**Powered above-knee prosthesis, right leg: driven knee and ankle, with socket**

**Who and why**
- Buyer: a rehabilitation clinic that studies how wearers can climb stairs and stand up using power steered by their own thigh muscles.
- Volume: 5 legs a year.

**What it must do**
- Wearer up to 100 kg; 1,000 N on the ball of the foot.
- Knee: 85 N m peak, 550 deg/s, from straight to 100 deg bent.
- Ankle: 110 N m peak, 220 deg/s, 20 deg toes up to 40 deg toes down.
- Read nine thigh muscles.
- Measure the load along the shank from 200 to 1,000 N.
- If power fails, the knee must give way no faster than 100 deg/s under 85 N m.

**Size and mass**
- Knee axis 420 to 440 mm above the sole, level with the sound knee.
- Below the socket, nothing more than 70 mm to either side of the thigh's centre line.
- At most 6 kg, with socket and battery.

**Must fit**
- The clinic's four-hole pyramid adapter: M6 screws on a 36 mm square.
- A flat shoe, 275 x 75 mm inside.

**Use**
- Supervised indoor trials in dry rooms: single flights of stairs and short walks, with rests.
- One hour of trial per charge; battery changed without tools.
- The clinic has a technician with hand tools, so wearing parts must be replaceable.

**Cost**
- Parts and making below 20,000 dollars a leg.

**Maker**
- A small medical-device firm with machining, sheet-metal, welding and printing shops. Its suppliers offer casting, moulding, gear cutting, carbon laminating, heat treatment, plating and circuit boards.

**Design reasoning**

**What a step on the ball asks**

The shoe puts the ball of the foot about 126 mm ahead of the ankle axis, so 1,000 N there makes 126 N m at the ankle. That is more than the 110 N m of push-off, and it sizes the ankle's load path. With the leg straight, the same force bends the knee backward with 126 N m. The knee drive can hold 85 N m; a metal stop takes the rest.

**Drives that keep their lever**

A ball screw behind the shank is the first candidate. On a 40 mm crank over 100 deg of knee travel, its lever falls to 40 x cos 50 = 26 mm at both ends. It must then push 3.3 kN through a 61 mm stroke. A strain-wave reducer in line with each joint is neater, but two of them would take a large share of the price aim.

I choose a belt and two roller chains per joint. A round sprocket keeps its lever at every angle: the knee's 32 teeth have a pitch radius of 32.4 mm, so 85 N m pulls 2.6 kN throughout. Chains and belts are catalogue parts that a technician can replace.

**Two flat cases as the shank**

A tube frame with separate gearboxes would need two structures where one will do. Instead, each joint has a case that is both skeleton and gearbox: a 25 mm housing on a 4 mm side plate, milled from 7075. The joints stand 370 mm apart and the ankle 58 mm above the sole, which puts the knee at 428 mm. The smooth housings face the sound leg; battery and electronics sit on the outer side.

**From motor to joint**

Both motors are 200 W brushless types, 30 mm across.

- Knee: 107/14 x 46/8 x 32/8 = 176. At 85% efficiency, 85 N m needs 0.57 N m from the motor.
- Ankle: 107/20 x 46/8 x 30/8 = 115. Here 110 N m needs 1.12 N m.

The controller allows 42 A for these peaks. The ankle's winding is for 48 V, which gives more torque per ampere at a lower speed.

The ankle's output chain pulls 126 N m / 30.4 mm = 4.15 kN with 1,000 N on the ball. A duplex 6.35 mm chain breaks at 8.2 kN, so a single strand would be at its limit. Large pulleys, middle sprockets and intermediate shafts are the same in both joints, which halves the number of designs.

**Chains without a joining link**

The chains are riveted endless. Eccentric carriers hold the bearings of the intermediate shafts and take up stretch. A hexagon rod through each hollow shaft turns the inner carrier with the outer one, so the shaft stays square and is set from outside. Each motor sits in a cup that slides 3 mm to tension its belt.

Each joint shaft runs in two 17 x 30 x 7 mm full-complement bearings. Four screws and four 5 mm dowels hold each output sprocket. At 126 N m a dowel carries 126 N m / (4 x 15 mm) = 2.1 kN. The holes are reamed through both pieces together, so all four dowels share the load without play.

**Weighing the wearer between the cases**

Strain gauges on the case would mix the wearer's weight with the much larger bending. Two parallel links take the bending instead, 72 mm apart square to their length at rest and 57 mm at full travel, and a die spring takes the force along the shank. At 293 N/mm, 0.5 mm of preload and 3 mm of travel give 147 to 1,025 N. A Hall sensor reads the travel.

**Foot and socket**

A carbon keel would be lighter but needs a laminating mould, which five feet a year don't repay. The keel is milled from 7075, 56 mm wide and 9 mm thick under the bracket. At the bracket's edge, 1,000 N x 102 mm / 756 mm³ = 135 MPa. A printed nylon cover fills the shoe, and a rubber sole is glued on.

The socket is printed in nylon and lacquered airtight, since suction holds it on. Nineteen electrodes read nine muscles and a reference. Their amplifier sits on the socket, so the weak signals travel only a short way.

**Processes for five legs**

Castings and mouldings would need tools that this volume can't repay. Aluminium pieces are therefore mostly milled, with corners for standard cutters. Shafts and carriers are turned from steel, and pinions and sprockets have milled teeth. Box, tray and covers are sintered nylon; pads and strips are cut from rubber sheet.

**Power, cables and a dead battery**

A 22.2 V, 2.7 Ah pack lies on the outer side of the knee case, under a strap. Its plug can be gripped outside the electronics box and is also the disconnect. The motor plugs have six and eight positions, so they can't be swapped. Signal cables are tied to an arm on the tray, clear of the battery's way out to the front. If the supply fails, transistors with their own stored charge short the knee motor's windings and so brake it.

**Assembly and service**

The output sprockets are doweled on before their shafts get bearings. Two chains are looped round three shafts on the bench, and the set is lowered into the side plate. Belt, motor bridge and housing follow. The links and spring then join the cases; electronics box, foot and socket come last. To change a chain, the housing comes off its plate and the shafts are lifted out. At the knee the socket must come off first, since it covers the screw that holds the hub on its shaft. Pressed bearings and reamed sprockets are beyond hand tools, so the maker must supply them fitted to their mating parts.

**Check against the brief**

- **Peak torque:** not shown. Even for short efforts, 85 and 110 N m take nearly all of the 42 A at an assumed 85% efficiency. This must be measured, and the current limit raised if it is lower.
- **Knee speed:** 550 deg/s needs 23.2 V. Met on a full pack, which gives 25.2 V; missed at the nominal 22.2 V, which gives about 525. A seven-cell pack, 7 x 3.7 = 25.9 V, must replace it; it weighs more, and the electronics must suit its 29.4 V when full.
- **Ankle speed:** met, 220 deg/s, set by the controller: 4,200 rpm at a motor that idles at about 7,600 on 22.2 V.
- **Travel:** met. The knee goes from 5 deg past straight to 115 (100 asked); the ankle 25 up and 45 down (20 and 40 asked).
- **1,000 N on the ball:** keel and output chain bear it once on paper, at 135 of about 500 MPa and 4.15 of 8.2 kN; the keel's fatigue at its screw holes has to be worked out. The ankle drive gives 110 N m in motion and, friction aside, holds 1.12 x 115 = 129 N m, barely above 126, so this is to be tested.
- **Nine muscles:** provided for; signal quality is to be tested.
- **Load reading:** to be tested. The spring's nominal range fits, 147 to 1,025 N, but the 10% tolerance on its rate can end it at 923 N, so each spring must be measured and chosen. The links slope by 16 to 5 deg, so 29 to 9% of any force across the shank enters the reading; the controller must correct for it.
- **Power failure:** about 80 deg/s by estimate, to be tested. Copper 64 deg C warmer brings that to the 100 allowed, so the hot case must be worked out and the knee winding's temperature limited to suit. The ankle has no such brake yet and needs one.
- **Knee height:** met as drawn, 428 mm, and 425 with the spring fully pressed, of 420 to 440. The clinic must confirm the sound knee's height, as the leg's length is fixed. A larger ankle case may raise the knee by 12 mm at most.
- **Width:** met as drawn. The heel reaches about 60 mm inward, and the motor leads about 52 mm outward, of 70 allowed. To be measured again with the heavier chains.
- **Mass:** about 5.4 kg by estimate, 5.25 kg for the pieces as drawn and 0.15 kg for cables and the boards' parts; to be weighed. That leaves 0.6 kg for heavier chains, larger cases, the ankle's spring and the bigger pack.
- **Adapter and shoe:** met. The M6 pattern is as given, and the foot is 262 x 67 mm, in a shoe of 275 x 75.
- **One hour:** 60 Wh allows a mean of 60 W at most; the real draw is to be worked out and tested. The battery comes out without tools.
- **Cost:** not costed; quotes must show less than 20,000 dollars before release. Catalogue chains, shared pieces and the absence of moulds serve it.

Three weak spots remain. At peak torque the chains run above their lasting loads: they are inspected before each trial and replaced at 1% stretch, but fatigue gives no such sign, so a bench test must also set a step limit. A snapped chain or belt means a fall, so both stages need heavier chains that last at 126 N m in the ankle and 85 N m in the knee, and the belts must go through the same bench test. The chains' sizes have to be worked out, and the cases will grow; whether they fit is open, since the ankle's case clears the foot bracket by only 37.5 - 36 = 1.5 mm. The ankle motor lasts at only 9 N m. That holds half of a 100 kg wearer's weight just 18 mm ahead of the axis, so long standing or walking makes the controller cut the torque. Lest the ankle yield underfoot, a spring beside its drive must carry standing loads, its stiffness to be worked out. The controller sounds its buzzer early, then weakens push-off a little with each step. If it waited for the wearer to sit, the winding could burn out and let go at once. And the ankle's inner bearing takes about 3.2 kN from the chain, which must be checked against its maker's rating.

The model that follows has none of these changes yet. I won't release it until the chains and belts, the ankle's spring and inner bearing, the pack and the open points above are settled.

design.py (build123d, millimetres) builds the pieces and their assembly, and ends with product, the parts list, where each made piece names the folder of its shop programs. Its other words: bodies: what moves as one, the first standing still; joins: how the copies of a body hold; joints: a tree, each at 0 in the pose drawn; stops: copies that meet at the end of a range; loops: pins that close a linkage; couples: gears, screws, belts and cables; springs: their two ends; order: each copy with the way it comes from, and how far; show: about six seconds of the product at work; stands: false if it is held, hung or bolted down; mounted: what a wall, door or bench holds; carries: the load of its use; yearly: how many are made in a year; spec: the ratings, loads, sizes and flows of such a product; drives: what moves each axis; tools: tool points with their payload; harnesses: wires and cables with their ends, holds and runs, cut to length; tolerances: datums, sizes and fits that matter, by piece. Part 1 of 3:

FILE: design.py
"""Powered knee and ankle prosthesis, right leg. Pieces are built with X to the rear, Y up and Z toward the sound leg; Z = 0 is where housing and side plate meet."""

import math

from build123d import *


SHANK = 370
LEAN, KNEE_BEND, TOES_DOWN, TOE_OUT = 6, 94, 12, 7
KNEE_RANGE, ANKLE_RANGE = (-5, 115), (-25, 45)
OVERRUN = 3.5  # from the end of a range to its metal stop; a pad meets 1 to 2 degrees earlier
CENTRE = [(0, 0)]


def polar(r, angle, at=(0, 0)):
    return at[0] + r * math.cos(math.radians(angle)), at[1] + r * math.sin(math.radians(angle))


def turned(point, angle, at=(0, 0)):
    """A point of a frame that lies at `at` and is turned by `angle`; a radius behind x and y is kept."""
    return *polar(point[1], angle + 90, polar(point[0], angle, at)), *point[2:]


def ring(r, count, first=0, at=(0, 0)):
    return [polar(r, first + 360 * k / count, at) for k in range(count)]


# Gearing: a belt and two chains, 176 : 1 at the knee and 115 : 1 at the ankle
BELT_PITCH, BELT_CORD, BELT_BACK, BELT_TOOTH, BELT_Z = 2, 0.25, 0.38, 1.1, (8, 20)  # 2MGT, 12 wide
GROOVE_R, GROOVE_SUNK, GROOVE_MOUTH, GROOVE_TIP = 0.6, 0.16, 1.6, 0.15  # the flared groove of a 2MGT pulley
MIDDLE_CHAIN = dict(pitch=4.7625, roller=2.48, inside=2.38, plate=0.6, high=4.3, pin=1.6, wide=6.1, tooth=(2.7, 4.7), strands=[0], relief=0.5)  # 3/16 inch
OUTPUT_CHAIN = dict(pitch=6.35, roller=3.3, inside=3.18, plate=0.75, high=5.9, pin=2.3, wide=13.9, tooth=(9.9, 12.6), strands=[0, 6.4], relief=0.6)  # ANSI 25-2
RELIEF_ANGLE, SHROUD_ROOM, SPROCKET_RIM = 30, 0.5, 2.5  # the sides of the teeth are relieved to lead the chain on
PULLEY_TEETH, PINION_TEETH, MIDDLE_TEETH, MIDDLE_LINKS, MIDDLE_CENTRES = 107, 8, 46, 54, 56.8
KNEE_LINES, ANKLE_LINES = dict(second=-102.5, first=-62, motor=-49), dict(second=85, first=79, motor=115.5)  # the way to each shaft from the slower one
KNEE_SECOND = polar(65.3, KNEE_LINES["second"])
KNEE_FIRST = polar(MIDDLE_CENTRES, KNEE_LINES["first"], KNEE_SECOND)
KNEE_MOTOR = polar(61.2, KNEE_LINES["motor"], KNEE_FIRST)
ANKLE_SECOND = polar(69.4, ANKLE_LINES["second"])
ANKLE_FIRST = polar(MIDDLE_CENTRES, ANKLE_LINES["first"], ANKLE_SECOND)
ANKLE_MOTOR = polar(64.5, ANKLE_LINES["motor"], ANKLE_FIRST)

# Cases
HOUSING, PLATE, EAR_Z = 25, 4, 21
ROOM_FLOOR_Z, CHAIN_FLOOR_Z, FLOOR_Z, BRIDGE_FLOOR_Z, ROOM = 18, 22, 22.5, 25.7, 0.6
EAR_BOSS, EAR_BOSS_CORNER = 2, (13, 162)  # thickens the ankle plate round its motor and front ear
HOUSING_EDGE, PLATE_EDGE, CAP_EDGE, CORNER = 5, 1.5, 1.5, 4.2
CASE_SCREW_Z, CASE_COUNTERBORE, CASE_BOSS, SEAT_WALL = 21.5, 6, 2.9, 3
LEAD_IN, TIGHT, SLIP, END_FLOAT = 0.3, 0.008, 0.01, 0.15  # one ring of a bearing is tight (m5, N7) and the other slides (H7, g6)
NEEDLE_TIGHT = 0.01  # a drawn cup takes its size from its N7 seat
PIN_PLAY = 0.03  # a housing lifts off its plate, and the link pins slide in by hand

# Bearings: bore, outside, width, outside of the inner ring
BEARINGS = {"Motor": (5, 13, 4, 7.6), "Pulley": (6, 15, 5, 8.9), "First": (6, 19, 6, 10.2), "Second": (8, 22, 7, 12.5), "Joint": (17, 30, 7, 21.2)}
JOINT_BEARING, PINION_NEEDLES, LINK_NEEDLES = BEARINGS["Joint"], (8, 12, 8), (6, 10, 9)
JOINT_BEARING_Z, JOINT_SHAFT, SHAFT_BORE, JOINT_RELIEF = 16.5, 20, 9, 26
SPROCKET_FLANGE, SPROCKET_BORE, SPROCKET_SCREWS, SPROCKET_DOWELS, SPROCKET_DOWEL = 39, 19, ring(15, 4, 45), ring(15, 4), 5

# Eccentric carriers, which take up 1% of stretch in each chain. A hexagon rod through each hollow shaft turns the inner carrier with the outer
CARRIER_END, CARRIER_COLLAR, CARRIER_Z, NOSE_Z, DISC_Z, BOSS_Z, BOSS_BLEND, DISC = -9.5, 1, 25.5, 27.1, 27.3, 28, 3, 2.3
CARRIER_PLAY, ROD, ROD_PLAY, ROD_Z, ROD_BORE, DISC_ANGLE = 0.04, 3, 0.06, -9.3, 3.8, 35
DISC_RECESS, DISC_SPOT = 14.5, (6, 0.3)  # the second shaft's disc is recessed for the needle cup, takes the rod's end, and is turned by its spanner holes
FIRST = dict(shaft="first", throw=1.6, inner=BEARINGS["First"], outer=BEARINGS["Pulley"], z=19, journal=(6 + TIGHT, 19, 24), tight=TIGHT, hub=7.5,
             cup=24.5, body=22.5, nose=19, disc=21, boss=24, screw=2, screw_length=5, screw_r=7.5, key=4, spanner=2, lift=0, rod=36)
SECOND = dict(shaft="second", throw=0.8, inner=BEARINGS["Second"], outer=PINION_NEEDLES, z=CHAIN_FLOOR_Z, journal=(8, 21.6, 29.5), tight=0.009, hub=10,
              cup=26, body=29, nose=25, disc=28, boss=31, screw=2.5, screw_length=6, screw_r=10.5, spanner=2.5, lift=2, rod=40.7)  # its boss and disc stand higher, beside the duplex chain
FIRST_HEX, SECOND_HEX, SECOND_HEX_Z, END_WASHER, PINION_BLEND = 6.5, 9, 7, (4, 8, 0.5), 0.5
PULLEY_Z, MOTOR_PULLEY_Z, PULLEY_FLANGE = (7.5, 20.5), (7.7, 20.3), 0.5

# Motors; a bridge on two posts of each cup bears the free end of the shaft
MOTOR_D, MOTOR_LENGTH, MOTOR_END, MOTOR_Z = 30, 64, 7, 4.5
MOTOR_SHAFT, MOTOR_STUB, MOTOR_FLAT, MOTOR_PILOT = 5, 20, 2.2, 16
CUP_D, CUP_BORE, CUP_Z = 33, 30.06, (-9, 6.8)  # heat-sink compound in the bore leads the motor's heat into the case
CUP_EAR, CUP_EAR_R, CUP_SLIDE, ANKLE_CUP_ANGLE = 5, 20.5, (-0.5, 2.5), 140
POST_ANGLE, POST_D, BRIDGE_Z, BRIDGE_R, BRIDGE_END, BRIDGE_SCREW_Z = 128, 5, (21.2, 25.2), 8.5, 3.5, 22.7
POSTS = [polar(13.5, POST_ANGLE), polar(-11.5, POST_ANGLE)]
MOTOR_SCREWS = ring(11.5, 3, POST_ANGLE + 90)  # assumed, to be checked against the motor as delivered
IDLER_D, IDLER_CORE = 13, 7  # on the first post of the knee's cup, where it keeps six teeth of the small pulley in mesh

# Load sensor: two parallel links on needle bearings, and a spring; places in the ankle unit
LINK, LINK_ANGLE, LINK_R, LINK_Z = 16, 16, 6.5, (0.55, 20.45)
LINK_PIN, LINK_PIN_Z, PIN_FLOOR_Z, KNOCK_OUT, KEEPER, LINK_WASHER = LINK_NEEDLES[0], (-3.9, 24.1), 24.2, 4, 5.6, (6.2, 10, 1)
FRONT_PIVOT, REAR_PIVOT = (-36, 214), (52.6, 164.5)
FRONT_PIN, REAR_PIN = (polar(LINK, LINK_ANGLE, (x, y - SHANK)) for x, y in (FRONT_PIVOT, REAR_PIVOT))
SENSOR_TRAVEL = 3
LINK_SWING = LINK_ANGLE - math.degrees(math.asin(math.sin(math.radians(LINK_ANGLE)) - SENSOR_TRAVEL / LINK))
SPRING_X, SPRING_Y, SPRING_LENGTH, SPRING_FREE, SPRING_D, SPRING_BORE = 22, 181, 24.5, 25, 20, 10  # 147 to 1025 N, at 14% of its length where 17% lasts
LOAD_BOARD, LOAD_BOARD_AT, LOAD_BOARD_HOLES, LOAD_HALL = (24, 34), (27, 180), [(-8.5, -13), (8.5, -13)], (0, 13.5)
PAD, PAD_SUNK, STOP_PAD, PAD_POCKET = 2, 1.4, 4.6, 6
TAIL, TAIL_R, TAIL_LAND = (10.5, 7), 2.5, 157.5
SPRING_SHIM = 0.5  # chosen at assembly to set the preload
STOP_RING, STOP_RING_Z = (21, 33.5, 29), 6.8  # inner and outer radius and top
GAP_STRIP = [(13, 162, 1), (60, 156.5, 1), (58, 180, 1), (22, 185, 1), (24, 176, 1), (13, 177, 1)]

RIM_SCREWS = [(-38.4, -8.5), (27, -30)]  # hold the knee plate down on both sides of the yoke
GREASE_PORT, GREASE_ANGLE, OIL_HOLE, SPOT_FACE = (-49.5, -34.3, 15.5), 165, (3, 23), (36, -96)

# Outlines run round circles (x, y, radius); a negative radius is a hollow
KNEE_SLID, ANKLE_SLID = polar(CUP_SLIDE[1], KNEE_LINES["motor"], KNEE_MOTOR), polar(CUP_SLIDE[1], ANKLE_LINES["motor"], ANKLE_MOTOR)
KNEE = dict(
    second=KNEE_SECOND, first=KNEE_FIRST, motor=KNEE_MOTOR, lines=KNEE_LINES, cup_angle=KNEE_LINES["motor"], carrier_angle=35,
    motor_teeth=14, flange=13, belt_teeth=130, idlers=POSTS[:1], output_teeth=32, output_links=42, output_angle=-KNEE_BEND,
    outline=[(0, 0, 38.5), (*KNEE_SECOND, 42), (-93, -132, -60), (*FRONT_PIN, 7.5), (-7, -156.5, 5), (3, -164.5, -CORNER), (13.5, -169.5, -CORNER),
             (22, -179, 2.5), (55.5, -191, -CORNER), (*REAR_PIN, 8), (*KNEE_MOTOR, 26), (*KNEE_FIRST, 42), (51, -50, -25)],
    edge_line=[(0, 0, 38.5), (*KNEE_SECOND, 42), (-93, -132, -60), (-30, -210, 10), (78, -210, 10), (*KNEE_MOTOR, 26), (*KNEE_FIRST, 42), (51, -50, -25)],
    cavity=[(0, 0, 36.2), (*KNEE_SECOND, 39.5), (-93, -132, -62.5), (-23.5, -135.5, CORNER), (-17.2, -146.2, -5.8), (-6, -148.5, CORNER), (30.6, -165, -CORNER),
            (*KNEE_SLID, 18), (*polar(CUP_EAR_R, KNEE_LINES["motor"], KNEE_SLID), 4.5), (*KNEE_MOTOR, 23.5), (*KNEE_FIRST, 39.5), (51, -50, -27.5)],
    link_pockets=[[(-45, -166), (-13, -166), (-13, -142, CORNER), (-45, -142)], [(55, -215), (85, -215), (85, -193), (55, -193)]],
    pins=[FRONT_PIN, REAR_PIN], spring_seat=(SPRING_Y + SPRING_LENGTH - SHANK, -1),
    screws=[(-42.6, -20.4), (-35.9, -105.5), (-6, -156.5), (72.5, -186.5), (31.5, -71.3)], dowels=[(60, -123), (23, -42)],
    caps=[((0, 0), 31, 4, 2), (KNEE_MOTOR, 39, 3, 1)], centre_hole=4, bosses=[polar(-2.5, GREASE_ANGLE, GREASE_PORT), *RIM_SCREWS])
ANKLE = dict(
    second=ANKLE_SECOND, first=ANKLE_FIRST, motor=ANKLE_MOTOR, lines=ANKLE_LINES, cup_angle=ANKLE_CUP_ANGLE, carrier_angle=25,
    motor_teeth=20, flange=16, belt_teeth=134, idlers=[], output_teeth=30, output_links=42, output_angle=TOES_DOWN,
    outline=[(0, 0, 36), (76, 12, -40), (-14, 135, 80), (60, 151, 5), (63.5, 160.5, -CORNER), (*REAR_PIVOT, LINK_R), (40.5, 176, -CORNER), (34, 181, 2),
             (23, 187.3, -CORNER), (-6, 189.3, 16), (-21, 215.4, -8.2), (*FRONT_PIVOT, LINK_R), (-12, 190, 30), (-108.5, 130, -80), (*ANKLE_SECOND, 45), (-55, 29, -25)],
    edge_line=[(0, 0, 36), (76, 12, -40), (-14, 135, 80), (70, 225, 10), (-58, 222, 10), (-108.5, 130, -80), (*ANKLE_SECOND, 45), (-55, 29, -25)],
    cavity=[(0, 0, 34), (76, 12, -42), (50, 127, 13), (*ANKLE_FIRST, 38.5), (13.5, 182.3, -4.7), (*ANKLE_MOTOR, 18.5), (*ANKLE_SLID, 17.5), (*polar(CUP_EAR_R, ANKLE_CUP_ANGLE, ANKLE_SLID), 4.3),
            (-32, 180, 4.5), (-108.5, 130, -82.5), (*ANKLE_SECOND, 42.5), (-55, 29, -27)],
    link_pockets=[[(-50, 207), (-15, 207), (-15, 228), (-50, 228)], [(38.5, TAIL_LAND, 3.2), (75, TAIL_LAND), (75, 190), (38.5, 190)]],
    pins=[FRONT_PIVOT, REAR_PIVOT], spring_seat=(SPRING_Y - SPRING_SHIM, 1),
    screws=[(-35, 199), (-22.5, 154), (-28.8, 106.3), (-28.3, 37.2), (36, 31.6), (60.5, 151)], dowels=[(54.2, 96.1), (-35, 76)],
    caps=[(ANKLE_MOTOR, 39, 4, 2)], centre_hole=16, bosses=[(-26, 156), (-29, 157.5)])
GAUGE_HOLE, GAUGE_D, GAUGE_ANGLE = (-30, 148, 12.5), 10, 193
LABEL_FLAT = [turned(p, 188, ANKLE_SECOND) for p in ((44, -14), (54, -14), (54, 14), (44, 14))]

# Knee yoke and hub
YOKE_Z, CHEEK_Z, YOKE_ANGLE, YOKE_ENDS, YOKE_UNDERSIDE, YOKE_HEEL, YOKE_FOOT, YOKE_BLEND = -55, -45, -35, (-17.5, 40), -30, -40, 5.5, 5
YOKE_SCREWS, YOKE_DOWELS = [(12, -38), (-3, -29), (-22.5, -13)], [(4.5, -33.5), (-12, -22.5)]
HUB_R, HUB_Z, HUB_TOP, RECEIVER_Y, RECEIVER_D, RECEIVER_POCKET = 14, (-44.5, -4.5), 51.5, 34.5, 39.6, 24.5
RECEIVER_CORNER = 8  # leaves the collar thick between its set screws
THIGH_Z, HUB_HALF, STOP_EAR, STOP_LAND, LAND_END = sum(HUB_Z) / 2, 20, 8, -5, -17
KEY, KEY_LENGTH, KEY_DEPTH = 6, 36, 3.5  # DIN 6885 A, in the hub's solid neck
DOME_R, DOME_Y, PYRAMID_NECK, PYRAMID_Y, FLANK, SET_SCREW_Y, SOCKET_Y = 26, 72.5, 11, (37, 47.5), 15, 40.5, 59
ADAPTER_HOLES = [(x, y) for x in (-18, 18) for y in (-18, 18)]  # four-hole adapter, M6 on a 36 mm square
ENCODER, ENCODER_HOLES, ENCODER_WINDOW, KNEE_ENCODER_ANGLE, ANKLE_ENCODER_ANGLE = 26, ring(10, 2), 13, -30, 90

# Boards, and the pins of their sockets from pin 1 on
BOARD, SHIM, LINK_SOCKET_X = 1.6, 1, 15
ENCODER_PINS, LOAD_PINS = ["+3V3", "GND", "SCK", "MISO", "MOSI", "CS"], ["+3V3", "GND", "LOAD"]
CAN_PINS, LINK_PINS = ["+5V", "GND", "CANH", "CANL"], ["+5V", "GND", "TO_DRIVE", "TO_CONTROL", "ENABLE"]
# Each phase has two Mini-Fit contacts. The knee's plugs have other pin counts than the ankle's, so that none can be swapped
PLUG_PITCH, PHASE_PINS = 4.2, {"knee": ["K_U", "K_W", "K_W", "K_U", "K_V", "K_V"], "ankle": [None, "A_U", "A_W", "A_W", None, "A_U", "A_V", "A_V"]}
SENSOR_PINS = {"knee": ["+5V", "GND", "K_H1", "K_H2", "K_H3", "K_HEAT", "GND", None], "ankle": ["+5V", "GND", "A_H1", "A_H2", "A_H3", "A_HEAT", "GND"]}

# Ankle output and foot; foot pieces have Z up from the keel's top
LUG_R, LUG_BOSS, LUG_Z, LUG_BLEND, SLOT_Z = SPROCKET_FLANGE / 2, 19, (0.5, 7), 2, 7.5
LUG_TAPERS, LUG_ROOT = (4.5, 11.5), 3.2  # angles of the lug's front and rear flank, and their radius into the base
LUG_STEP_Y, LUG_STEP_Z, SWING_R, SWING_Z = -25, -1.5, 22.5, -2  # the lug is thicker toward its root, where it swings in a recess of the plate
BASE_D, BASE_EDGE, BASE_AT, BASE_TOP, KEEL_Y = 46, 4.5, (-2, 0, 1), -37.5, -47
FOOT_SCREWS, FOOT_TAPPED, FOOT_DRILLED, SOLE_HOLE = [(x, y) for x in (-12, 12) for y in (-8, 8)], 6.5, 8, 12
KEEL, KEEL_ROOT = 9, (-30, 25)  # thicker under the bracket than a carbon keel: 135 MPa with 1000 N on the ball
KEEL_HALF, HEEL, BALL, TOE, KEEL_AT_BALL, KEEL_AT_HEEL, KEEL_END = 28, 82, -125, -180, 4.5, 6, -165
KEEL_SHOWS, SOLE, ROCKER, ROCKER_ANGLE = -92, 2, 300, 9
FOOT_SEAMS, SEAM_R, SEAM = (-158, -122), 60, 0.8
FOOT_PLAN = [(TOE, 0), (-175, 16), (-159, 28.5), (-128, 33.5), (-92, 31), (-55, 28), (0, 27.5), (45, 27.5), (66, 26.5), (78, 18), (HEEL - 0.5, 0)]
FOOT_LAYERS = [(-10, 1.2), (-3.5, 0), (0.5, 1), (2.5, 4), (3.5, 10)]  # height, inset
CAP_D, CAP_Z, CAP_BEARING_Z, CAP_FLANGE, CAP_FLANGE_Z, CAP_SCREWS = 34, -20, -1, 46, -6.5, ring(19.6, 4, 45)

# Battery
BATTERY, BATTERY_AT, BATTERY_ANGLE, TRAY_Z, DECK = (44, 120, 32), (-38.5, -35), 28, -12.5, 2
STRAP_Y, STRAP_WIDTH, STRAP, CUSHION = -56, 24, 1, 1
TRAY_PLAN = [(-27, 5, 6), (-27, -13, 6), (-22, -23, 6), (-22, -122.5, 3), (22, -122.5, 3), (22, -23, 3), (5, 9, 4)]
TRAY_SCREWS = [(-15, -14), (-15, -76), (-15, -112)]
ARM_Y, ARM_WIDTH, ARM, ARM_GAP, ARM_TIP = -78, 10, 3, 1.5, -11  # holds the cables off the battery, which slides out to the front
ARM_TIES = {"thigh": -5, "encoder": 7}

# Electronics box; its pieces have Z outward from the side plate and X to the front
BOX_MIDDLE = Pos(0, -2.5)  # from the middle of the boards
BOX, BOX_AT, BOX_ANGLE, BOX_WALL, BOX_CORNER, LID = (68, 141, 35.5), (12.7, 89.5), -7.5, 2, 7, 2.5
MAIN_BOARD, CONTROL_Z, SPACER = (62, 116), 8.3, 10
DRIVE_Z = CONTROL_Z + BOARD + SPACER
BOARD_HOLES, LID_SCREWS = ([(x * side, y) for side in (-1, 1) for y in ends] for x, *ends in ((27, -54, 54), (29, -68, 63)))
MOTOR_PLUGS = {"ankle": (22, 39), "knee": (22, 3)}
BATTERY_PLUG_Y, FINGER_NOTCH = 50, (26, 16)  # the plug's grip stands outside the box
RESISTOR, RESISTOR_AT, RESISTOR_HOLE_Y = (15.8, 20.7, 5), (0, -43), 5.3  # the brake resistor, a TO-247 case, is screwed to the side plate
LID_TIES = {"knee": (-3, 44, 90), "ankle": (-16, 34, 90), "loop": (2, -24, 0)}  # x, y, way of the cable
BOX_WINDOWS = [(37, 18, 42, 22, 4), (-31, 18.5, 52, 20, 8)]  # y, z, length, width, radius

# Socket; its pieces have Z along the thigh and Y outward
SOCKET_R, SOCKET_WALL, SOCKET_FLOOR, ANCHOR_D, ANCHOR = 67, 3, 16, 64, 8  # floor and anchor plate
SOCKET_DOME = [(35, 0), (48, 12), (58, 31), (64.5, 56), (SOCKET_R, 86)]
SOCKET_BRIM = [(SOCKET_R, 150), (70, 195), (77, 240)]
ANCHOR_POST, ANCHOR_TAPPED, ANCHOR_DRILLED = 12, 12.5, 14.2
VALVE_ANGLE, VALVE_AT, VALVE_TILT, VALVE_D, VALVE_BORE, VALVE_BOSS, VALVE_Z = 60, (56.3, 26.5), 22, 22, 16, 30, (-2.7, 4)  # suction holds the leg on
CUFF_Z, CUFF_R, CUFF_WALL, CUFF_RIM = (88, 148), 76, 2, 7
CUFF_SCREWS = (30, 150, 270)
MUSCLES, ELECTRODE_Z, ELECTRODE_SEAT = [150 + 30 * k for k in range(9)], (103, 127), (63.5, 67.5)
SEAL, SEAL_RECESS = (3, 7, 1), (8.5, 0.8)  # a washer under each electrode, squeezed by a fifth
ELECTRODES = [(a, z) for a in MUSCLES for z in ELECTRODE_Z] + [(285, ELECTRODE_Z[0])]
EMG_BOARD, EMG_Y, EMG_Z, EMG_HOLES = (60, 44), 70, 117, [(x, y) for x in (-26.5, 26.5) for y in (-18.5, 18.5)]
ELECTRODE_NETS = [f"E{n}{lead}" for n in range(len(MUSCLES)) for lead in "AB"] + ["BODY"]
ELECTRODE_PINS = ELECTRODE_NETS[:10], ELECTRODE_NETS[10:]
TIE_ANGLE, TIE_R, TIE_Z = 112, 56, 16


def bends(circles):
    """A band runs anticlockwise round circles (x, y, radius). For each: the angle at which it runs on, its sweep, and the ends of the straight that follows."""
    pairs = list(zip(circles, circles[1:] + circles[:1]))
    out = [math.degrees(math.atan2(b[1] - a[1], b[0] - a[0]) - math.acos((a[2] - b[2]) / math.dist(a[:2], b[:2]))) for a, b in pairs]
    for k, (a, b) in enumerate(pairs):
        way = math.copysign(1, a[2])
        yield a, out[k - 1], way * (way * (out[k] - out[k - 1]) % 360), (polar(a[2], out[k], a), polar(b[2], out[k], b))


def wrap(circles):
    """The face inside such a band."""
    edges = []
    for circle, start, sweep, straight in bends(circles):
        if circle[2]:
            edges.append(Edge.make_three_point_arc(*(polar(circle[2], start + sweep * t, circle) for t in (0, 0.5, 1))))
        edges.append(Edge.make_line(*straight))
    return Face(Wire(edges))


def rounded(corners):
    """The face inside corners (x, y) or (x, y, radius)."""
    points, ends, edges = [Vector(*c[:2]) for c in corners], [], []
    for k, (corner, p) in enumerate(zip(corners, points)):
        u, v = (points[k - 1] - p).normalized(), (points[(k + 1) % len(points)] - p).normalized()
        r, half = corner[2] if len(corner) > 2 else 0, math.radians(u.get_angle(v)) / 2
        ends.append((p + u * r / math.tan(half), p + v * r / math.tan(half)))
        if r:
            edges.append(Edge.make_three_point_arc(ends[-1][0], p + (u + v).normalized() * (r / math.sin(half) - r), ends[-1][1]))
    edges += [Edge.make_line(a[1], b[0]) for a, b in zip(ends, ends[1:] + ends[:1]) if (a[1] - b[0]).length > 1e-6]
    return Face(Wire(edges))


def oblong(x0, y0, x1, y1, r=0):
    return rounded([(x0, y0, r), (x1, y0, r), (x1, y1, r), (x0, y1, r)])


def panel(size, r=0, grow=0):
    return oblong(-size[0] / 2 - grow, -size[1] / 2 - grow, size[0] / 2 + grow, size[1] / 2 + grow, r and r + grow)


def disc(d):
    return Face(Wire.make_circle(d / 2))


def hexagon(flats):
    return rounded(ring(flats / math.sqrt(3), 6))


def prism(face, z0, z1, mode=Mode.ADD, plane=Plane.XY):
    extrude(plane.offset(min(z0, z1)) * face, amount=abs(z1 - z0), dir=plane.z_dir, mode=mode)


def pocket(face, z0, z1, plane=Plane.XY):
    prism(face, z0, z1, Mode.SUBTRACT, plane)


def posts(places, d, z0, z1, mode=Mode.ADD):
    with Locations(*places), Locations((0, 0, (z0 + z1) / 2)):
        Cylinder(d / 2, abs(z1 - z0), mode=mode)


def holes(places, d, z0, z1):
    posts(places, d, z0, z1, Mode.SUBTRACT)


def spin(profile, places=CENTRE, mode=Mode.ADD):
    """Revolves corners (radius, z) about the Z of each place."""
    for place in places:
        place = place if isinstance(place, Location) else Pos(*place)
        revolve(place * (Plane.XZ * rounded(profile)), Axis(place), mode=mode)


def seat(places, d, mouth, floor):
    """A bore with a lead-in at its mouth."""
    step = math.copysign(LEAD_IN, floor - mouth)
    spin([(0, mouth), (d / 2 + LEAD_IN, mouth), (d / 2, mouth + step), (d / 2, floor), (0, floor)], places, Mode.SUBTRACT)


CLEARANCE = {2: 2.2, 2.5: 2.7, 3: 3.4, 4: 4.3, 5: 5.5, 6: 6.6}


def countersunk(places, m, face, far):
    """Holes for ISO 10642 screws."""
    head, r = 1.12 * m, CLEARANCE[m] / 2
    spin([(0, face), (head, face), (r, face + math.copysign(head - r, far - face)), (r, far), (0, far)], places, Mode.SUBTRACT)


def facing(at, angle):
    """A place whose Z points along `angle` in the XY plane."""
    return Pos(*at) * Rot(0, 0, angle) * Rot(0, 90, 0)


def carrier_angle(unit, size):
    """From a shaft to the middle of its carriers, as they stand with new chains."""
    return unit["lines"][size["shaft"]] - unit["carrier_angle"]


def stages(unit):
    return [(size, polar(size["throw"], carrier_angle(unit, size), unit[size["shaft"]])) for size in (FIRST, SECOND)]


def disc_faces(size):
    return DISC_Z + size["lift"], DISC_Z + size["lift"] + DISC


def spring_pocket(unit):
    y, way = unit["spring_seat"]
    half = SPRING_D / 2 + 0.2
    return oblong(SPRING_X - half, y, SPRING_X + half, y + way * SPRING_LENGTH), [(SPRING_X + side * (half - 1.5), y + way * 1.5) for side in (-1, 1)]


def milled(region, r=4.1):
    """A pocket with corners for an 8 mm cutter, or an outline if r is negative."""
    return Face(region.face().outer_wire().offset_2d(-r).offset_2d(r))


def cavity(unit):
    """The room for the gearing, less the bosses of screws and dowels."""
    with BuildSketch() as room:
        add(wrap(unit["cavity"]))
        with Locations(*unit["screws"], *unit["dowels"], *unit["bosses"]):
            Circle(CASE_BOSS, mode=Mode.SUBTRACT)
    return milled(room)


def chain_room(unit):
    """Clears the outer strand of the output chain, also where it hangs slack."""
    size, at = stages(unit)[1]
    return milled(wrap([unit["cavity"][0], (*at, size["body"] / 2 + SEAT_WALL)]) & cavity(unit))


def on_cup(unit, point):
    return turned(point, unit["cup_angle"], unit["motor"])


def belt_wheels(unit, grow=0):
    """Circles that the belt's inner face runs round, each with its teeth."""
    toothed = [(*unit[shaft], pulley_radius(teeth) + grow, teeth) for shaft, teeth in (("first", PULLEY_TEETH), ("motor", unit["motor_teeth"]))]
    r = IDLER_D / 2 + BELT_BACK
    return toothed + [(*on_cup(unit, p), grow - r - BELT_CORD, math.tau * r / BELT_PITCH) for p in unit["idlers"]]


def slid(unit, at, r):
    """A circle of the motor cup at both ends of its slide."""
    return [(*polar(slide, unit["lines"]["motor"], at), r) for slide in CUP_SLIDE]


def belt_room(unit):
    """Clears belt and idler wherever the carrier and the cup are set."""
    large, small, *idlers = belt_wheels(unit, BELT_CORD + BELT_BACK + ROOM)
    size, at = stages(unit)[0]
    return wrap([(*at, large[2] + size["throw"]), slid(unit, small, small[2])[1], *(slid(unit, p, IDLER_D / 2 + ROOM)[1] for p in idlers)])


def bridge_room(unit):
    hub, (behind, ahead) = slid(unit, unit["motor"], BRIDGE_R + ROOM), (slid(unit, on_cup(unit, p), BRIDGE_END + ROOM) for p in POSTS)
    return wrap([*behind[::-1], hub[0], *ahead, hub[1]])


def in_box(point):
    return turned((-point[0], point[1]), BOX_ANGLE, BOX_AT)


def raised(at, d, top, blend, edge=0):
    """A round boss on a housing's face, blended into it."""
    r = d / 2
    spin([(0, HOUSING - 1), (r + blend, HOUSING - 1), (r + blend, HOUSING), (r, HOUSING, blend), (r, top, edge), (0, top)], [at])


def housing(unit):
    with BuildPart() as part:
        prism(wrap(unit["edge_line"]), 0, HOUSING)
        fillet(part.edges().group_by(Axis.Z)[-1], HOUSING_EDGE)
        for at, d, high, blend in unit["caps"]:
            raised(at, d, HOUSING + high, blend, CAP_EDGE)
        prism(wrap(unit["outline"]), -1, 2 * HOUSING, Mode.INTERSECT)
        pocket(cavity(unit), 0, ROOM_FLOOR_Z)
        pocket(chain_room(unit), ROOM_FLOOR_Z, CHAIN_FLOOR_Z)
        pocket(belt_room(unit), ROOM_FLOOR_Z, FLOOR_Z)
        pocket(bridge_room(unit), ROOM_FLOOR_Z, BRIDGE_FLOOR_Z)
        for corners in unit["link_pockets"]:
            pocket(rounded(corners), 0, EAR_Z)
        window, reliefs = spring_pocket(unit)
        pocket(window, 0, EAR_Z)
        holes(reliefs, 5, 0, EAR_Z)
        for size, at in stages(unit):
            raised(at, size["boss"], BOSS_Z + size["lift"], BOSS_BLEND)
            posts([at], size["body"] + 2 * SEAT_WALL, size["z"], FLOOR_Z)
            seat([at], size["body"], size["z"], CARRIER_Z)
            holes([at], size["nose"] + 0.4, CARRIER_Z, DISC_Z + size["lift"])
            holes([at], size["disc"] + 0.4, *disc_faces(size))
        bearing_end = JOINT_BEARING_Z + JOINT_BEARING[2] + END_FLOAT
        posts(CENTRE, JOINT_BEARING[1] + 2 * SEAT_WALL, JOINT_BEARING_Z, FLOOR_Z)
        seat(CENTRE, JOINT_BEARING[1] + SLIP, JOINT_BEARING_Z, bearing_end)
        holes(CENTRE, JOINT_RELIEF, bearing_end, bearing_end + 0.3)
        holes(CENTRE, unit["centre_hole"], bearing_end, HOUSING + 5)
        holes(unit["screws"], CLEARANCE[2.5], 0, HOUSING)
        holes(unit["screws"], CASE_COUNTERBORE, CASE_SCREW_Z, HOUSING)
        holes(unit["dowels"], 3, 0, 7)
        holes(unit["pins"], LINK_PIN + PIN_PLAY, EAR_Z, PIN_FLOOR_Z)
        holes(unit["pins"], KNOCK_OUT, PIN_FLOOR_Z, HOUSING)
    return part.part


def make_knee_housing():
    with BuildPart() as part:
        add(housing(KNEE))
        holes([facing(GREASE_PORT, GREASE_ANGLE)], 4, -7.5, 2)
        holes([facing(GREASE_PORT, GREASE_ANGLE)], 3.3, -9.5, 0)
        holes(RIM_SCREWS, 2.5, 0, 7.5)
        holes(RIM_SCREWS, 2.05, 0, 9)
        holes([OIL_HOLE], 6, CHAIN_FLOOR_Z, HOUSING)
        holes([SPOT_FACE], 5, HOUSING - 0.5, HOUSING)
    return part.part


def ankle_stops():
    """For each end of the range: the angle of the lug's flank that meets the stop there, and its side."""
    return [(end + side * (OVERRUN - taper), side) for end, taper, side in zip(ANKLE_RANGE, LUG_TAPERS, (-1, 1))]


def lug_slot():
    front, rear = ([turned((side * (LUG_R + 1), -y), angle) for y in (20, 42)] for angle, side in ankle_stops())
    return rounded([*front, (0, -55), (35, -40), *rear[::-1]])


def make_ankle_housing():
    with BuildPart() as part:
        add(housing(ANKLE))
        pocket(lug_slot(), 0, SLOT_Z)
        pocket(rounded(LABEL_FLAT), 0, 12)
        spin([(0, 3), (GAUGE_D / 2, 3), (GAUGE_D / 2, -3.5), (0, -6.5)], [facing(GAUGE_HOLE, GAUGE_ANGLE)], Mode.SUBTRACT)
    return part.part


def keepers(unit):
    """Beside each link pin a screw and washer shut it in."""
    return [(x, y - unit["spring_seat"][1] * KEEPER) for x, y in unit["pins"]]


def plate_threads(unit):
    """The tapped holes of a side plate, by size."""
    if unit is KNEE:
        return {2.5: unit["screws"], 3: keepers(unit) + [turned(p, BATTERY_ANGLE, BATTERY_AT) for p in TRAY_SCREWS]}
    return {2: [turned(p, 0, LOAD_BOARD_AT) for p in LOAD_BOARD_HOLES], 2.5: unit["screws"] + CAP_SCREWS + [in_box(p) for p in BOARD_HOLES], 3: keepers(unit) + [in_box(RESISTOR_AT)]}


def cup_screws(unit):
    return ring(CUP_EAR_R, 2, unit["cup_angle"], unit["motor"])


def slide_slot(unit, at, d):
    return wrap(slid(unit, at, d / 2))


def ear_zone(grow=0):
    x, y = EAR_BOSS_CORNER
    return oblong(-60 - grow, y - grow, x + grow, 230 + grow, 8 + grow)


def ear_boss():
    return (wrap(ANKLE["outline"]) & ear_zone()).face()


def plate_edge(unit):
    """The line along which a side plate is rounded; it leaves the ankle's outline ahead of the boss."""
    return milled(wrap(unit["outline"]) + ear_zone(2), -4.1) if unit is ANKLE else wrap(unit["outline"])


def plate_face(unit, at):
    return -PLATE - EAR_BOSS * (unit is ANKLE and ear_zone().is_inside(at))


def side_plate(unit):
    face = plate_face(unit, unit["motor"])
    with BuildPart() as part:
        prism(plate_edge(unit), -PLATE, 0)
        fillet(part.edges().group_by(Axis.Z)[0], PLATE_EDGE)
        if unit is ANKLE:
            prism(wrap(unit["outline"]), face, 1, Mode.INTERSECT)
            prism(ear_boss(), face, -PLATE)
            fillet(part.edges().group_by(Axis.Z)[0], PLATE_EDGE)
        for size, at in stages(unit):
            holes([at], size["cup"], -PLATE, 0)
            holes([at], size["cup"] + 2.4, -CARRIER_COLLAR, 0)
        pocket(slide_slot(unit, unit["motor"], CUP_D + 0.1), face, 0)
        for at in cup_screws(unit):
            pocket(slide_slot(unit, at, CLEARANCE[3]), face, 0)
        for m, places in plate_threads(unit).items():
            holes(places, m, face, 0)
        holes(unit["dowels"], 3 + PIN_PLAY, -PLATE, 0)
        holes(unit["pins"], LINK_PIN + PIN_PLAY, face, 0)
    return part.part


LOAD_MAGNET = (LOAD_BOARD_AT[0] + LOAD_HALL[0], LOAD_BOARD_AT[1] + LOAD_HALL[1] + SENSOR_TRAVEL + 1 - SHANK)  # stays on one side of the sensor: 9 to 45 mT
KNEE_COLLAR = 25


def make_knee_plate():
    with BuildPart() as part:
        add(side_plate(KNEE))
        holes(CENTRE, KNEE_COLLAR + 1, -PLATE, 0)
        countersunk(YOKE_SCREWS, 5, 0, -PLATE)
        countersunk(RIM_SCREWS, 2.5, -PLATE, 0)
        holes(YOKE_DOWELS, 3 + PIN_PLAY, -PLATE, 0)
        holes([LOAD_MAGNET], 4.1, -PLATE, -2)
    return part.part


def stop_ring():
    """Stiffens the plate round the bearing; its two ends stop the lug, each with a step for a pad."""
    inner, outer, top = STOP_RING
    end = [(PAD_SUNK, 0, 0), (PAD_SUNK, 20.6, 3.2), (0, 22.7, 0), (0, 42, 0)]
    front, rear = ([turned((side * (LUG_R + back), -y, r), angle) for back, y, r in end] for angle, side in ankle_stops())
    return (disc(2 * outer) - disc(2 * inner) - oblong(-40, top, 40, 40) - rounded([*front, (0, -55), (35, -40), *rear[::-1]])).face()


def swing_recess():
    """Reaches from stop to stop, with corners for a 6 mm cutter."""
    front, rear = ([turned((side * (LUG_R - r), -y, r), angle) for y, r in ((20.5, 3.2), (42, 0))] for angle, side in ankle_stops())
    return wrap([(0, 0, -SWING_R), *front, (0, -55, 0), *rear[::-1]])


def make_ankle_plate():
    with BuildPart() as part:
        add(side_plate(ANKLE))
        prism(stop_ring(), 0, STOP_RING_Z)
        pocket(swing_recess(), SWING_Z, 0)
        seat(CENTRE, CAP_D, -PLATE, 0)
    return part.part


def yoke_outline(bottom):
    front, rear = YOKE_ENDS
    return wrap([(0, 0, 17), *(turned(p, YOKE_ANGLE) for p in ((front + 2, -24, 2), (front, bottom, 0), (rear, bottom, 0), (rear - 3, -26, 3)))])


FLEXED = -KNEE_RANGE[1] - OVERRUN
DRILL_POINT = 0.3  # of a drill's diameter
PAD_DRILLED = round(PAD_SUNK - DRILL_POINT * (PAD_POCKET - STOP_PAD), 2)  # a pad sits on the slope of the point, bedded in glue
KNEE_STOPS = [facing((-20.7, STOP_LAND, HUB_Z[1] - STOP_EAR / 2), 90), Rot(0, 0, FLEXED) * facing((HUB_HALF, 28.5, THIGH_Z), 180)]


def hub_room():
    return rounded([(-45, STOP_LAND), (LAND_END, STOP_LAND), turned((HUB_HALF, -3, 6.5), FLEXED), turned((HUB_HALF, 55), FLEXED), (40, 30), (-45, 30)])


def outer_bearing_seat(mouth, face, angle, fit):
    """The seat of a joint's outer bearing, with the window and screws of its encoder behind it."""
    floor = mouth - JOINT_BEARING[2]
    seat(CENTRE, JOINT_BEARING[1] + fit, mouth, floor)
    holes(CENTRE, JOINT_RELIEF, floor, floor - 0.4)
    holes(CENTRE, ENCODER_WINDOW, floor, face)
    for d, depth in ((2, 4), (1.6, 5)):
        holes([turned(p, angle) for p in ENCODER_HOLES], d, face + depth, face)


def make_knee_yoke():
    foot = -PLATE - YOKE_FOOT
    with BuildPart() as part:
        prism(yoke_outline(YOKE_HEEL), YOKE_Z, -PLATE)
        under = [(YOKE_UNDERSIDE, YOKE_Z - 1), (YOKE_UNDERSIDE, foot, YOKE_BLEND), (YOKE_HEEL - 1, foot), (YOKE_HEEL - 1, YOKE_Z - 1)]
        pocket(rounded(under), YOKE_ENDS[0] - 1, YOKE_ENDS[1] + 1, Plane(Rot(0, 0, YOKE_ANGLE) * Plane.YZ.location))
        with BuildPart(mode=Mode.SUBTRACT):
            prism(hub_room(), CHEEK_Z, 0)
            corner = [(STOP_LAND, CHEEK_Z + YOKE_BLEND), (STOP_LAND, CHEEK_Z, YOKE_BLEND), (STOP_LAND + YOKE_BLEND, CHEEK_Z), (STOP_LAND - 1, CHEEK_Z - 1)]
            pocket(rounded(corner), -45, LAND_END, Plane.YZ)
        outer_bearing_seat(CHEEK_Z, YOKE_Z, KNEE_ENCODER_ANGLE, -TIGHT)
        holes(YOKE_SCREWS, 5, -PLATE, -PLATE - 14)
        holes(YOKE_SCREWS, 4.2, -PLATE, -PLATE - 16)
        holes(YOKE_DOWELS, 3, -PLATE, -PLATE - 7)
        spin([(0, 1), (PAD_POCKET / 2, 1), (PAD_POCKET / 2, -PAD_DRILLED), (0, -PAD_DRILLED - DRILL_POINT * PAD_POCKET)], KNEE_STOPS, Mode.SUBTRACT)
    return part.part


UPRIGHT = Rot(-90, 0, 0)  # a piece's Z along the limb
THIGH_AXIS = Pos(0, 0, THIGH_Z) * UPRIGHT
SET_SCREW_R = PYRAMID_NECK / 2 + (PYRAMID_Y[1] - SET_SCREW_Y) * math.tan(math.radians(FLANK))
SET_SCREWS = [THIGH_AXIS * Rot(0, 0, 90 * k) * Pos(SET_SCREW_R, 0, SET_SCREW_Y) * Rot(0, 90 - FLANK, 0) for k in range(4)]
SEAT_TIP = DOME_Y - DOME_R / math.cos(math.radians(30))
KEY_TOP = JOINT_SHAFT / 2 - KEY_DEPTH + KEY


def hub_outline():
    neck = [(HUB_R + 8, 17, -8), (HUB_HALF - 2, 27, 2), (HUB_HALF, RECEIVER_Y, 0)]
    return wrap([(0, 0, HUB_R), *neck, *((-x, y, r) for x, y, r in neck[::-1])])


def stop_ear():
    """Lands on the yoke when the knee is straight."""
    straight, land = KNEE_RANGE[0] - OVERRUN, STOP_LAND
    blend = turned((-math.sqrt((HUB_R + 6.21) ** 2 - (land - 6.2) ** 2), land - 6.2, -6.2), straight)
    return wrap([(0, 0, HUB_R - 0.5), (0, RECEIVER_Y - 3, 0), (2 - HUB_HALF, 27, 1.9), turned((-25, land + 1, 1), straight), blend])


def make_knee_hub():
    with BuildPart() as part:
        prism(hub_outline(), *HUB_Z)
        prism(stop_ear(), HUB_Z[1] - STOP_EAR, HUB_Z[1])
        posts([THIGH_AXIS], RECEIVER_D, RECEIVER_Y, HUB_TOP)
        pocket(panel((RECEIVER_POCKET, RECEIVER_POCKET), RECEIVER_CORNER), RECEIVER_Y, HUB_TOP, Plane(THIGH_AXIS))
        spin([(0, SEAT_TIP), ((HUB_TOP - SEAT_TIP) * math.sqrt(3), HUB_TOP), (0, HUB_TOP)], [THIGH_AXIS], Mode.SUBTRACT)
        holes(SET_SCREWS, 8, 0, 16)
        seat(CENTRE, JOINT_SHAFT, HUB_Z[1], HUB_Z[0])
        pocket(oblong(-KEY / 2, 0, KEY / 2, KEY_TOP + 0.3), *HUB_Z)
        holes([THIGH_AXIS], 5, 0, 22)
        holes([THIGH_AXIS], 10, 22, RECEIVER_Y)
    return part.part


def shaft_profile(steps, bore=0):
    """Corners of a shaft from steps (diameter, from z, to z), with a lead-in at both ends."""
    corners = [(d / 2, z) for d, *ends in steps for z in ends]
    (r0, z0), (r1, z1) = corners[0], corners[-1]
    return [(bore / 2, z0), (r0 - LEAD_IN, z0), (r0, z0 + LEAD_IN), *corners[1:-1], (r1, z1 - LEAD_IN), (r1 - LEAD_IN, z1), (bore / 2, z1)]


JOINT_JOURNAL = (JOINT_BEARING[0] + TIGHT, JOINT_BEARING_Z, JOINT_BEARING_Z + JOINT_BEARING[2])
SPROCKET_Z, KNEE_FLANGE_Z = OUTPUT_CHAIN["tooth"], 4.5
SPROCKET_PILOT = (SPROCKET_BORE - 0.03, SPROCKET_Z[0], JOINT_BEARING_Z)
KNEE_SHAFT = [(JOINT_BEARING[0] - SLIP, CHEEK_Z - JOINT_BEARING[2], CHEEK_Z), (JOINT_SHAFT - SLIP, CHEEK_Z, HUB_Z[1]), (KNEE_COLLAR, HUB_Z[1], KNEE_FLANGE_Z),
              (SPROCKET_FLANGE, KNEE_FLANGE_Z, SPROCKET_Z[0]), SPROCKET_PILOT, JOINT_JOURNAL]
CAP_JOURNAL, BRACKET_SEAT = (JOINT_JOURNAL[0], CAP_BEARING_Z - JOINT_BEARING[2], CAP_BEARING_Z), (JOINT_SHAFT + 0.04, LUG_Z[0], SPROCKET_Z[0])
ANKLE_SHAFT = [(12, CAP_Z + 3, CAP_JOURNAL[1]), CAP_JOURNAL, (JOINT_SHAFT, CAP_BEARING_Z, -0.5), (23, -0.5, LUG_Z[0]), BRACKET_SEAT, SPROCKET_PILOT, JOINT_JOURNAL,
               (ANKLE["centre_hole"] - 0.8, JOINT_JOURNAL[2], HOUSING)]
MAGNET_CUP = 5


def key_outline():
    return wrap([(THIGH_Z + side * (KEY_LENGTH - KEY) / 2, 0, KEY / 2) for side in (-1, 1)])


def make_knee_shaft():
    end = KNEE_SHAFT[0][1]
    with BuildPart() as part:
        spin(shaft_profile(KNEE_SHAFT))
        holes(CENTRE, SHAFT_BORE, end, end + MAGNET_CUP)
        pocket(key_outline(), JOINT_SHAFT / 2 - KEY_DEPTH, JOINT_SHAFT, Plane.ZX)
        holes(SPROCKET_SCREWS, 4, 0, SPROCKET_Z[0])
        holes(SPROCKET_DOWELS, SPROCKET_DOWEL, 0, SPROCKET_Z[0])
    return part.part


def make_ankle_shaft():
    end = ANKLE_SHAFT[0][1]
    with BuildPart() as part:
        spin(shaft_profile(ANKLE_SHAFT))
        holes(CENTRE, SHAFT_BORE, end, end + MAGNET_CUP)
        holes(CENTRE, 5, HOUSING - 8, HOUSING)
    return part.part


def make_magnet_cup():
    """Keeps the encoder's magnet clear of the steel shaft."""
    with BuildPart() as part:
        spin(shaft_profile([(SHAFT_BORE + 0.03, 0, MAGNET_CUP)]))
        holes(CENTRE, 6.1, 0, 1.7)
    return part.part


BASE_AXIS = Pos(*BASE_AT) * UPRIGHT
FOOT = BASE_AXIS * Pos(0, 0, KEEL_Y) * Rot(0, 0, -TOE_OUT)
BASE_PROFILE = [(0, KEEL_Y), (BASE_D / 2, KEEL_Y), (BASE_D / 2, BASE_TOP, BASE_EDGE), (0, BASE_TOP)]


def lug_root(taper):
    y = BASE_TOP + LUG_ROOT
    x = (LUG_R + LUG_ROOT + y * math.sin(math.radians(taper))) / math.cos(math.radians(taper))
    return [(x + 0.2, BASE_TOP - 1, 0), (x + 0.2, BASE_TOP, 0), (x, y, -LUG_ROOT)]


def lug_outline():
    front, rear = map(lug_root, LUG_TAPERS)
    return wrap([(0, 0, LUG_R), *((-x, y, r) for x, y, r in front[::-1]), *rear])

def make_foot_bracket():
    outer, inner = ([(BASE_TOP, z, LUG_BLEND), (BASE_TOP, z + flare), (BASE_TOP - 1, z + flare)] for z, flare in ((LUG_STEP_Z, -LUG_BLEND), (LUG_Z[1], LUG_BLEND)))
    head = [(BASE_D / 2, LUG_Z[1]), (BASE_D / 2, LUG_Z[0]), (LUG_STEP_Y, LUG_Z[0], LUG_BLEND), (LUG_STEP_Y, LUG_STEP_Z)]
    with BuildPart() as part:
        prism(rounded(head + outer + inner[::-1]), -BASE_D / 2, BASE_D / 2, plane=Plane.YZ)
        spin([(0, LUG_Z[1] - 1), (LUG_BOSS + LUG_BLEND, LUG_Z[1] - 1), (LUG_BOSS + LUG_BLEND, LUG_Z[1]), (LUG_BOSS, LUG_Z[1], LUG_BLEND), (LUG_BOSS, SPROCKET_Z[0]), (0, SPROCKET_Z[0])])
        prism(lug_outline(), LUG_STEP_Z - LUG_BLEND, SPROCKET_Z[0], Mode.INTERSECT)
        spin(BASE_PROFILE, [BASE_AXIS])
        seat(CENTRE, JOINT_SHAFT, LUG_Z[0], SPROCKET_Z[0])
        holes(SPROCKET_SCREWS, 4, 0, SPROCKET_Z[0])
        holes(SPROCKET_DOWELS, SPROCKET_DOWEL, 0, SPROCKET_Z[0])
        holes([FOOT * Pos(*p) for p in FOOT_SCREWS], 5, 0, FOOT_TAPPED)
        holes([FOOT * Pos(*p) for p in FOOT_SCREWS], 4.2, 0, FOOT_DRILLED)
    return part.part


CAP_STEPS = [(CAP_D, CAP_Z, CAP_FLANGE_Z), (CAP_FLANGE, CAP_FLANGE_Z, -PLATE), (CAP_D - CARRIER_PLAY, -PLATE, 0)]


def make_bearing_cap():
    with BuildPart() as part:
        spin(shaft_profile(CAP_STEPS))
        holes(CENTRE, JOINT_BEARING[1] + 2 * LEAD_IN, CAP_BEARING_Z, 0)
        outer_bearing_seat(CAP_BEARING_Z, CAP_Z, ANKLE_ENCODER_ANGLE, SLIP)
        holes(CAP_SCREWS, CLEARANCE[2.5], CAP_FLANGE_Z, -PLATE)
    return part.part


def pitch_radius(teeth, chain):
    return chain["pitch"] / 2 / math.sin(math.pi / teeth)


def tip_radius(teeth, chain):
    return round(pitch_radius(teeth, chain) + (chain["pitch"] * (1 - 1.6 / teeth) - chain["roller"]) / 2 + 0.2, 1)


def sprocket(teeth, chain):
    """Teeth to ISO 606, with a roller seat on +X."""
    r, tip = pitch_radius(teeth, chain), tip_radius(teeth, chain)
    root, flank, away = chain["roller"] / 2 + 0.05, 0.12 * chain["roller"] * (teeth + 2), 115 + 45 / teeth
    foot, centre = polar(root, away, (r, 0)), polar(root + flank, away, (r, 0))
    far = math.hypot(*centre)
    top = polar(tip, math.degrees(math.atan2(centre[1], centre[0]) - math.acos((tip**2 + far**2 - flank**2) / (2 * tip * far))))
    middle = polar(flank, math.degrees(math.atan2(foot[1] + top[1] - 2 * centre[1], foot[0] + top[0] - 2 * centre[0])), centre)
    before = [(x, -y) for x, y in (top, middle, foot)]
    arcs = [before, (before[2], (r - root, 0), foot), (foot, middle, top), (top, polar(tip, 180 / teeth), turned(before[0], 360 / teeth))]
    return Face(Wire([Edge.make_three_point_arc(*(turned(p, 360 * k / teeth) for p in arc)) for k in range(teeth) for arc in arcs]))


def rows(chain):
    return [[z + strand for z in chain["tooth"]] for strand in chain["strands"]]


def relief_depth(chain):
    return chain["relief"] / math.tan(math.radians(RELIEF_ANGLE))


def tooth_rows(teeth, chain, bore):
    """A row of teeth for each strand, relieved on both sides."""
    tip, depth = tip_radius(teeth, chain), relief_depth(chain)
    for row in rows(chain):
        prism(sprocket(teeth, chain) - bore, *row)
        for z, way in zip(row, (1, -1)):
            spin([(tip - depth, z), (tip + depth / 2, z), (tip + depth / 2, z + 1.5 * way * chain["relief"])], mode=Mode.SUBTRACT)


def shroud_radius(teeth):
    """Of an output sprocket between its rows, under the chain's plates."""
    return round(OUTPUT_CHAIN["pitch"] / 2 / math.tan(math.pi / teeth) - OUTPUT_CHAIN["high"] / 2 - SHROUD_ROOM, 1)


def pulley_radius(teeth):
    return teeth * BELT_PITCH / math.tau - BELT_CORD


def pulley(teeth):
    """Flared grooves with rounded tips, one of them on +X."""
    r = pulley_radius(teeth)
    half = math.degrees(GROOVE_MOUTH / 2 / (r - GROOVE_TIP))
    groove = [(*polar(r - GROOVE_TIP, -half), GROOVE_TIP), (r - GROOVE_SUNK, 0, -GROOVE_R), (*polar(r - GROOVE_TIP, half), GROOVE_TIP)]
    return wrap([turned(circle, 360 * k / teeth) for k in range(teeth) for circle in groove])


def pinion_steps(size, chain):
    bore, _, wide, _ = size["inner"]
    low, high = chain["tooth"][0], rows(chain)[-1][1]
    return [(bore + size["tight"], -wide, 0), (size["hub"], 0, low), (2 * tip_radius(PINION_TEETH, chain), low, high), (size["hub"], high, size["journal"][1]), size["journal"]]


def pinion_shaft(size, chain):
    first, *_, last = pinion_steps(size, chain)
    spin(shaft_profile([first, (size["hub"], 0, last[1]), last], ROD_BORE))
    tooth_rows(PINION_TEETH, chain, disc(ROD_BORE))
    roots = edges().filter_by(GeomType.CIRCLE).filter_by(lambda edge: math.isclose(2 * edge.radius, size["hub"]))
    fillet(roots.filter_by_position(Axis.Z, 1, last[1] - 1), PINION_BLEND)


def make_first_shaft():
    with BuildPart() as part:
        pinion_shaft(FIRST, MIDDLE_CHAIN)
        pocket(panel((14, 14)) - hexagon(FIRST_HEX - 0.04), PULLEY_Z[0], FIRST["z"])
    return part.part


def make_second_shaft():
    with BuildPart() as part:
        pinion_shaft(SECOND, OUTPUT_CHAIN)
        pocket(panel((14, 14)) - hexagon(SECOND_HEX - 0.03), 0, SECOND_HEX_Z)
    return part.part


def make_middle_sprocket():
    with BuildPart() as part:
        tooth_rows(MIDDLE_TEETH, MIDDLE_CHAIN, hexagon(SECOND_HEX))
        posts(CENTRE, 18, 1, SECOND_HEX_Z)
        posts(CENTRE, 12.4, 0, 1)
        pocket(hexagon(SECOND_HEX), 0, SECOND_HEX_Z)
        holes(ring(21, 6), 15, 0, SECOND_HEX_Z)
    return part.part


def output_sprocket(unit):
    shroud, (low, high) = shroud_radius(unit["output_teeth"]), rows(OUTPUT_CHAIN)[-1]
    with BuildPart() as part:
        tooth_rows(unit["output_teeth"], OUTPUT_CHAIN, disc(SPROCKET_BORE))
        posts(CENTRE, 2 * shroud, SPROCKET_Z[1], low)
        holes(CENTRE, 2 * (shroud - SPROCKET_RIM), SPROCKET_Z[1], high)
        holes(SPROCKET_SCREWS, CLEARANCE[4], *SPROCKET_Z)
        holes(SPROCKET_DOWELS, SPROCKET_DOWEL, *SPROCKET_Z)
    return part.part


def make_knee_sprocket():
    return output_sprocket(KNEE)


def make_ankle_sprocket():
    return output_sprocket(ANKLE)


PULLEY_HUB, PULLEY_HUB_Z, PULLEY_WEB_Z, PULLEY_RIM, PULLEY_HOLES = 14, 17.5, 10.5, 62, ring(19.5, 6)


def make_large_pulley():
    with BuildPart() as part:
        prism(pulley(PULLEY_TEETH), *PULLEY_Z)
        holes(CENTRE, PULLEY_RIM, PULLEY_WEB_Z, PULLEY_Z[1])
        posts(CENTRE, PULLEY_HUB, PULLEY_WEB_Z, PULLEY_HUB_Z)
        pocket(hexagon(FIRST_HEX), *PULLEY_Z)
        holes(PULLEY_HOLES, 14, *PULLEY_Z)
    return part.part


def cup_ears():
    half = [(20, -8.1, -CORNER), (CUP_EAR_R, 0, 3.8), (20, 8.1, -CORNER), (0, 0, CUP_D / 2 + 0.3)]
    return wrap(half + [turned(c, 180) for c in half])


def make_motor_cup():
    with BuildPart() as part:
        posts(CENTRE, CUP_D, *CUP_Z)
        prism(cup_ears(), 0, CUP_EAR)
        posts(POSTS, POST_D - PIN_PLAY, CUP_Z[1], BRIDGE_Z[0])
        seat(CENTRE, CUP_BORE, CUP_Z[0], MOTOR_Z)
        holes(CENTRE, MOTOR_PILOT, MOTOR_Z, CUP_Z[1])
        countersunk(MOTOR_SCREWS, 2.5, CUP_Z[1], MOTOR_Z)
        holes(ring(CUP_EAR_R, 2), 3, 0, CUP_EAR)
        holes(POSTS, 2.5, BRIDGE_Z[0] - 5.5, BRIDGE_Z[0])
        holes(POSTS, 2.05, BRIDGE_Z[0] - 6.5, BRIDGE_Z[0])
    return part.part


def bridge_outline():
    return wrap([circle for p in POSTS for circle in ((*p, BRIDGE_END), (0, 0, BRIDGE_R))])


def make_motor_bridge():
    """Its bearing finds the shaft before the two screws are drawn tight."""
    with BuildPart() as part:
        prism(bridge_outline(), *BRIDGE_Z)
        holes(CENTRE, BEARINGS["Motor"][1] - TIGHT, *BRIDGE_Z)
        holes(POSTS, CLEARANCE[2.5], *BRIDGE_Z)
        holes(POSTS, 5, BRIDGE_SCREW_Z, BRIDGE_Z[1])
    return part.part


def shaft_in(size):
    return [(-size["throw"], 0)]


def nest(size, side):
    """The bores (diameter, from z, to z) of a carrier: a tight seat for a needle cup, or a sliding one with a relief behind the inner ring."""
    bearing, mouth, way = (size["outer"], size["z"], 1) if side == "outer" else (size["inner"], 0, -1)
    floor = mouth + way * bearing[2] + END_FLOAT * (way > 0)
    if bearing is PINION_NEEDLES:
        return [(bearing[1] - NEEDLE_TIGHT, mouth, floor)]
    return [(bearing[1] + SLIP, mouth, floor), (bearing[1] - 3, floor, floor + way * 0.3)]


def carrier_steps(size, side):
    if side == "outer":
        return [(size["body"] - CARRIER_PLAY, size["z"], CARRIER_Z), (size["nose"], CARRIER_Z, NOSE_Z + size["lift"])]
    return [(size["cup"] - CARRIER_PLAY, CARRIER_END, -CARRIER_COLLAR), (size["cup"] + 2, -CARRIER_COLLAR, 0)]


def clamp_screws(size):
    return ring(size["screw_r"], 2, DISC_ANGLE)


def spanner_holes(size):
    return ring(size["screw_r"], 2, DISC_ANGLE + 90)


def clamp_thread(size):
    """How deep the outer carrier is tapped."""
    return size["screw_length"] - (DISC_Z + DISC - NOSE_Z) + 1.3


def rod_hole(size):
    return Pos(-size["throw"], 0) * hexagon(ROD + ROD_PLAY)


def carrier(size, side):
    bore, *reliefs = nest(size, side)
    nose = NOSE_Z + size["lift"]
    with BuildPart() as part:
        spin(shaft_profile(carrier_steps(size, side)))
        seat(shaft_in(size), *bore)
        for relief in reliefs:
            holes(shaft_in(size), *relief)
        pocket(rod_hole(size), CARRIER_END, nose)
        if side == "outer":
            holes(clamp_screws(size), size["screw"], nose - clamp_thread(size), nose)
    return part.part


def clamp_disc(size):
    under, top = disc_faces(size)
    with BuildPart() as part:
        spin(shaft_profile([(size["disc"], under, top)]))
        if size is FIRST:
            pocket(hexagon(size["key"]), under, top)
        else:
            holes(CENTRE, DISC_RECESS, under, nest(size, "outer")[0][2])
            holes(CENTRE, DISC_SPOT[0], top - DISC_SPOT[1], top)
            pocket(rod_hole(size), under, top)
        countersunk(clamp_screws(size), size["screw"], top, under)
        holes(spanner_holes(size), size["spanner"], under, top)
    return part.part


def carrier_rod(size):
    with BuildPart() as part:
        prism(hexagon(ROD), ROD_Z, ROD_Z + size["rod"])
    return part.part


def make_carrier_rod():
    return carrier_rod(FIRST)


def make_long_carrier_rod():
    return carrier_rod(SECOND)


def make_first_outer_carrier():
    return carrier(FIRST, "outer")


def make_second_outer_carrier():
    return carrier(SECOND, "outer")


def make_first_inner_carrier():
    return carrier(FIRST, "inner")


def make_second_inner_carrier():
    return carrier(SECOND, "inner")


def make_first_clamp_disc():
    return clamp_disc(FIRST)


def make_second_clamp_disc():
    return clamp_disc(SECOND)


LINK_EYES = [(0, 0), polar(LINK, LINK_ANGLE)]


def link(tail):
    with BuildPart() as part:
        prism(wrap([*((*eye, LINK_R) for eye in LINK_EYES), *tail]), *LINK_Z)
        holes(LINK_EYES, LINK_NEEDLES[1] - NEEDLE_TIGHT, *LINK_Z)
    return part.part


def make_front_link():
    return link([])
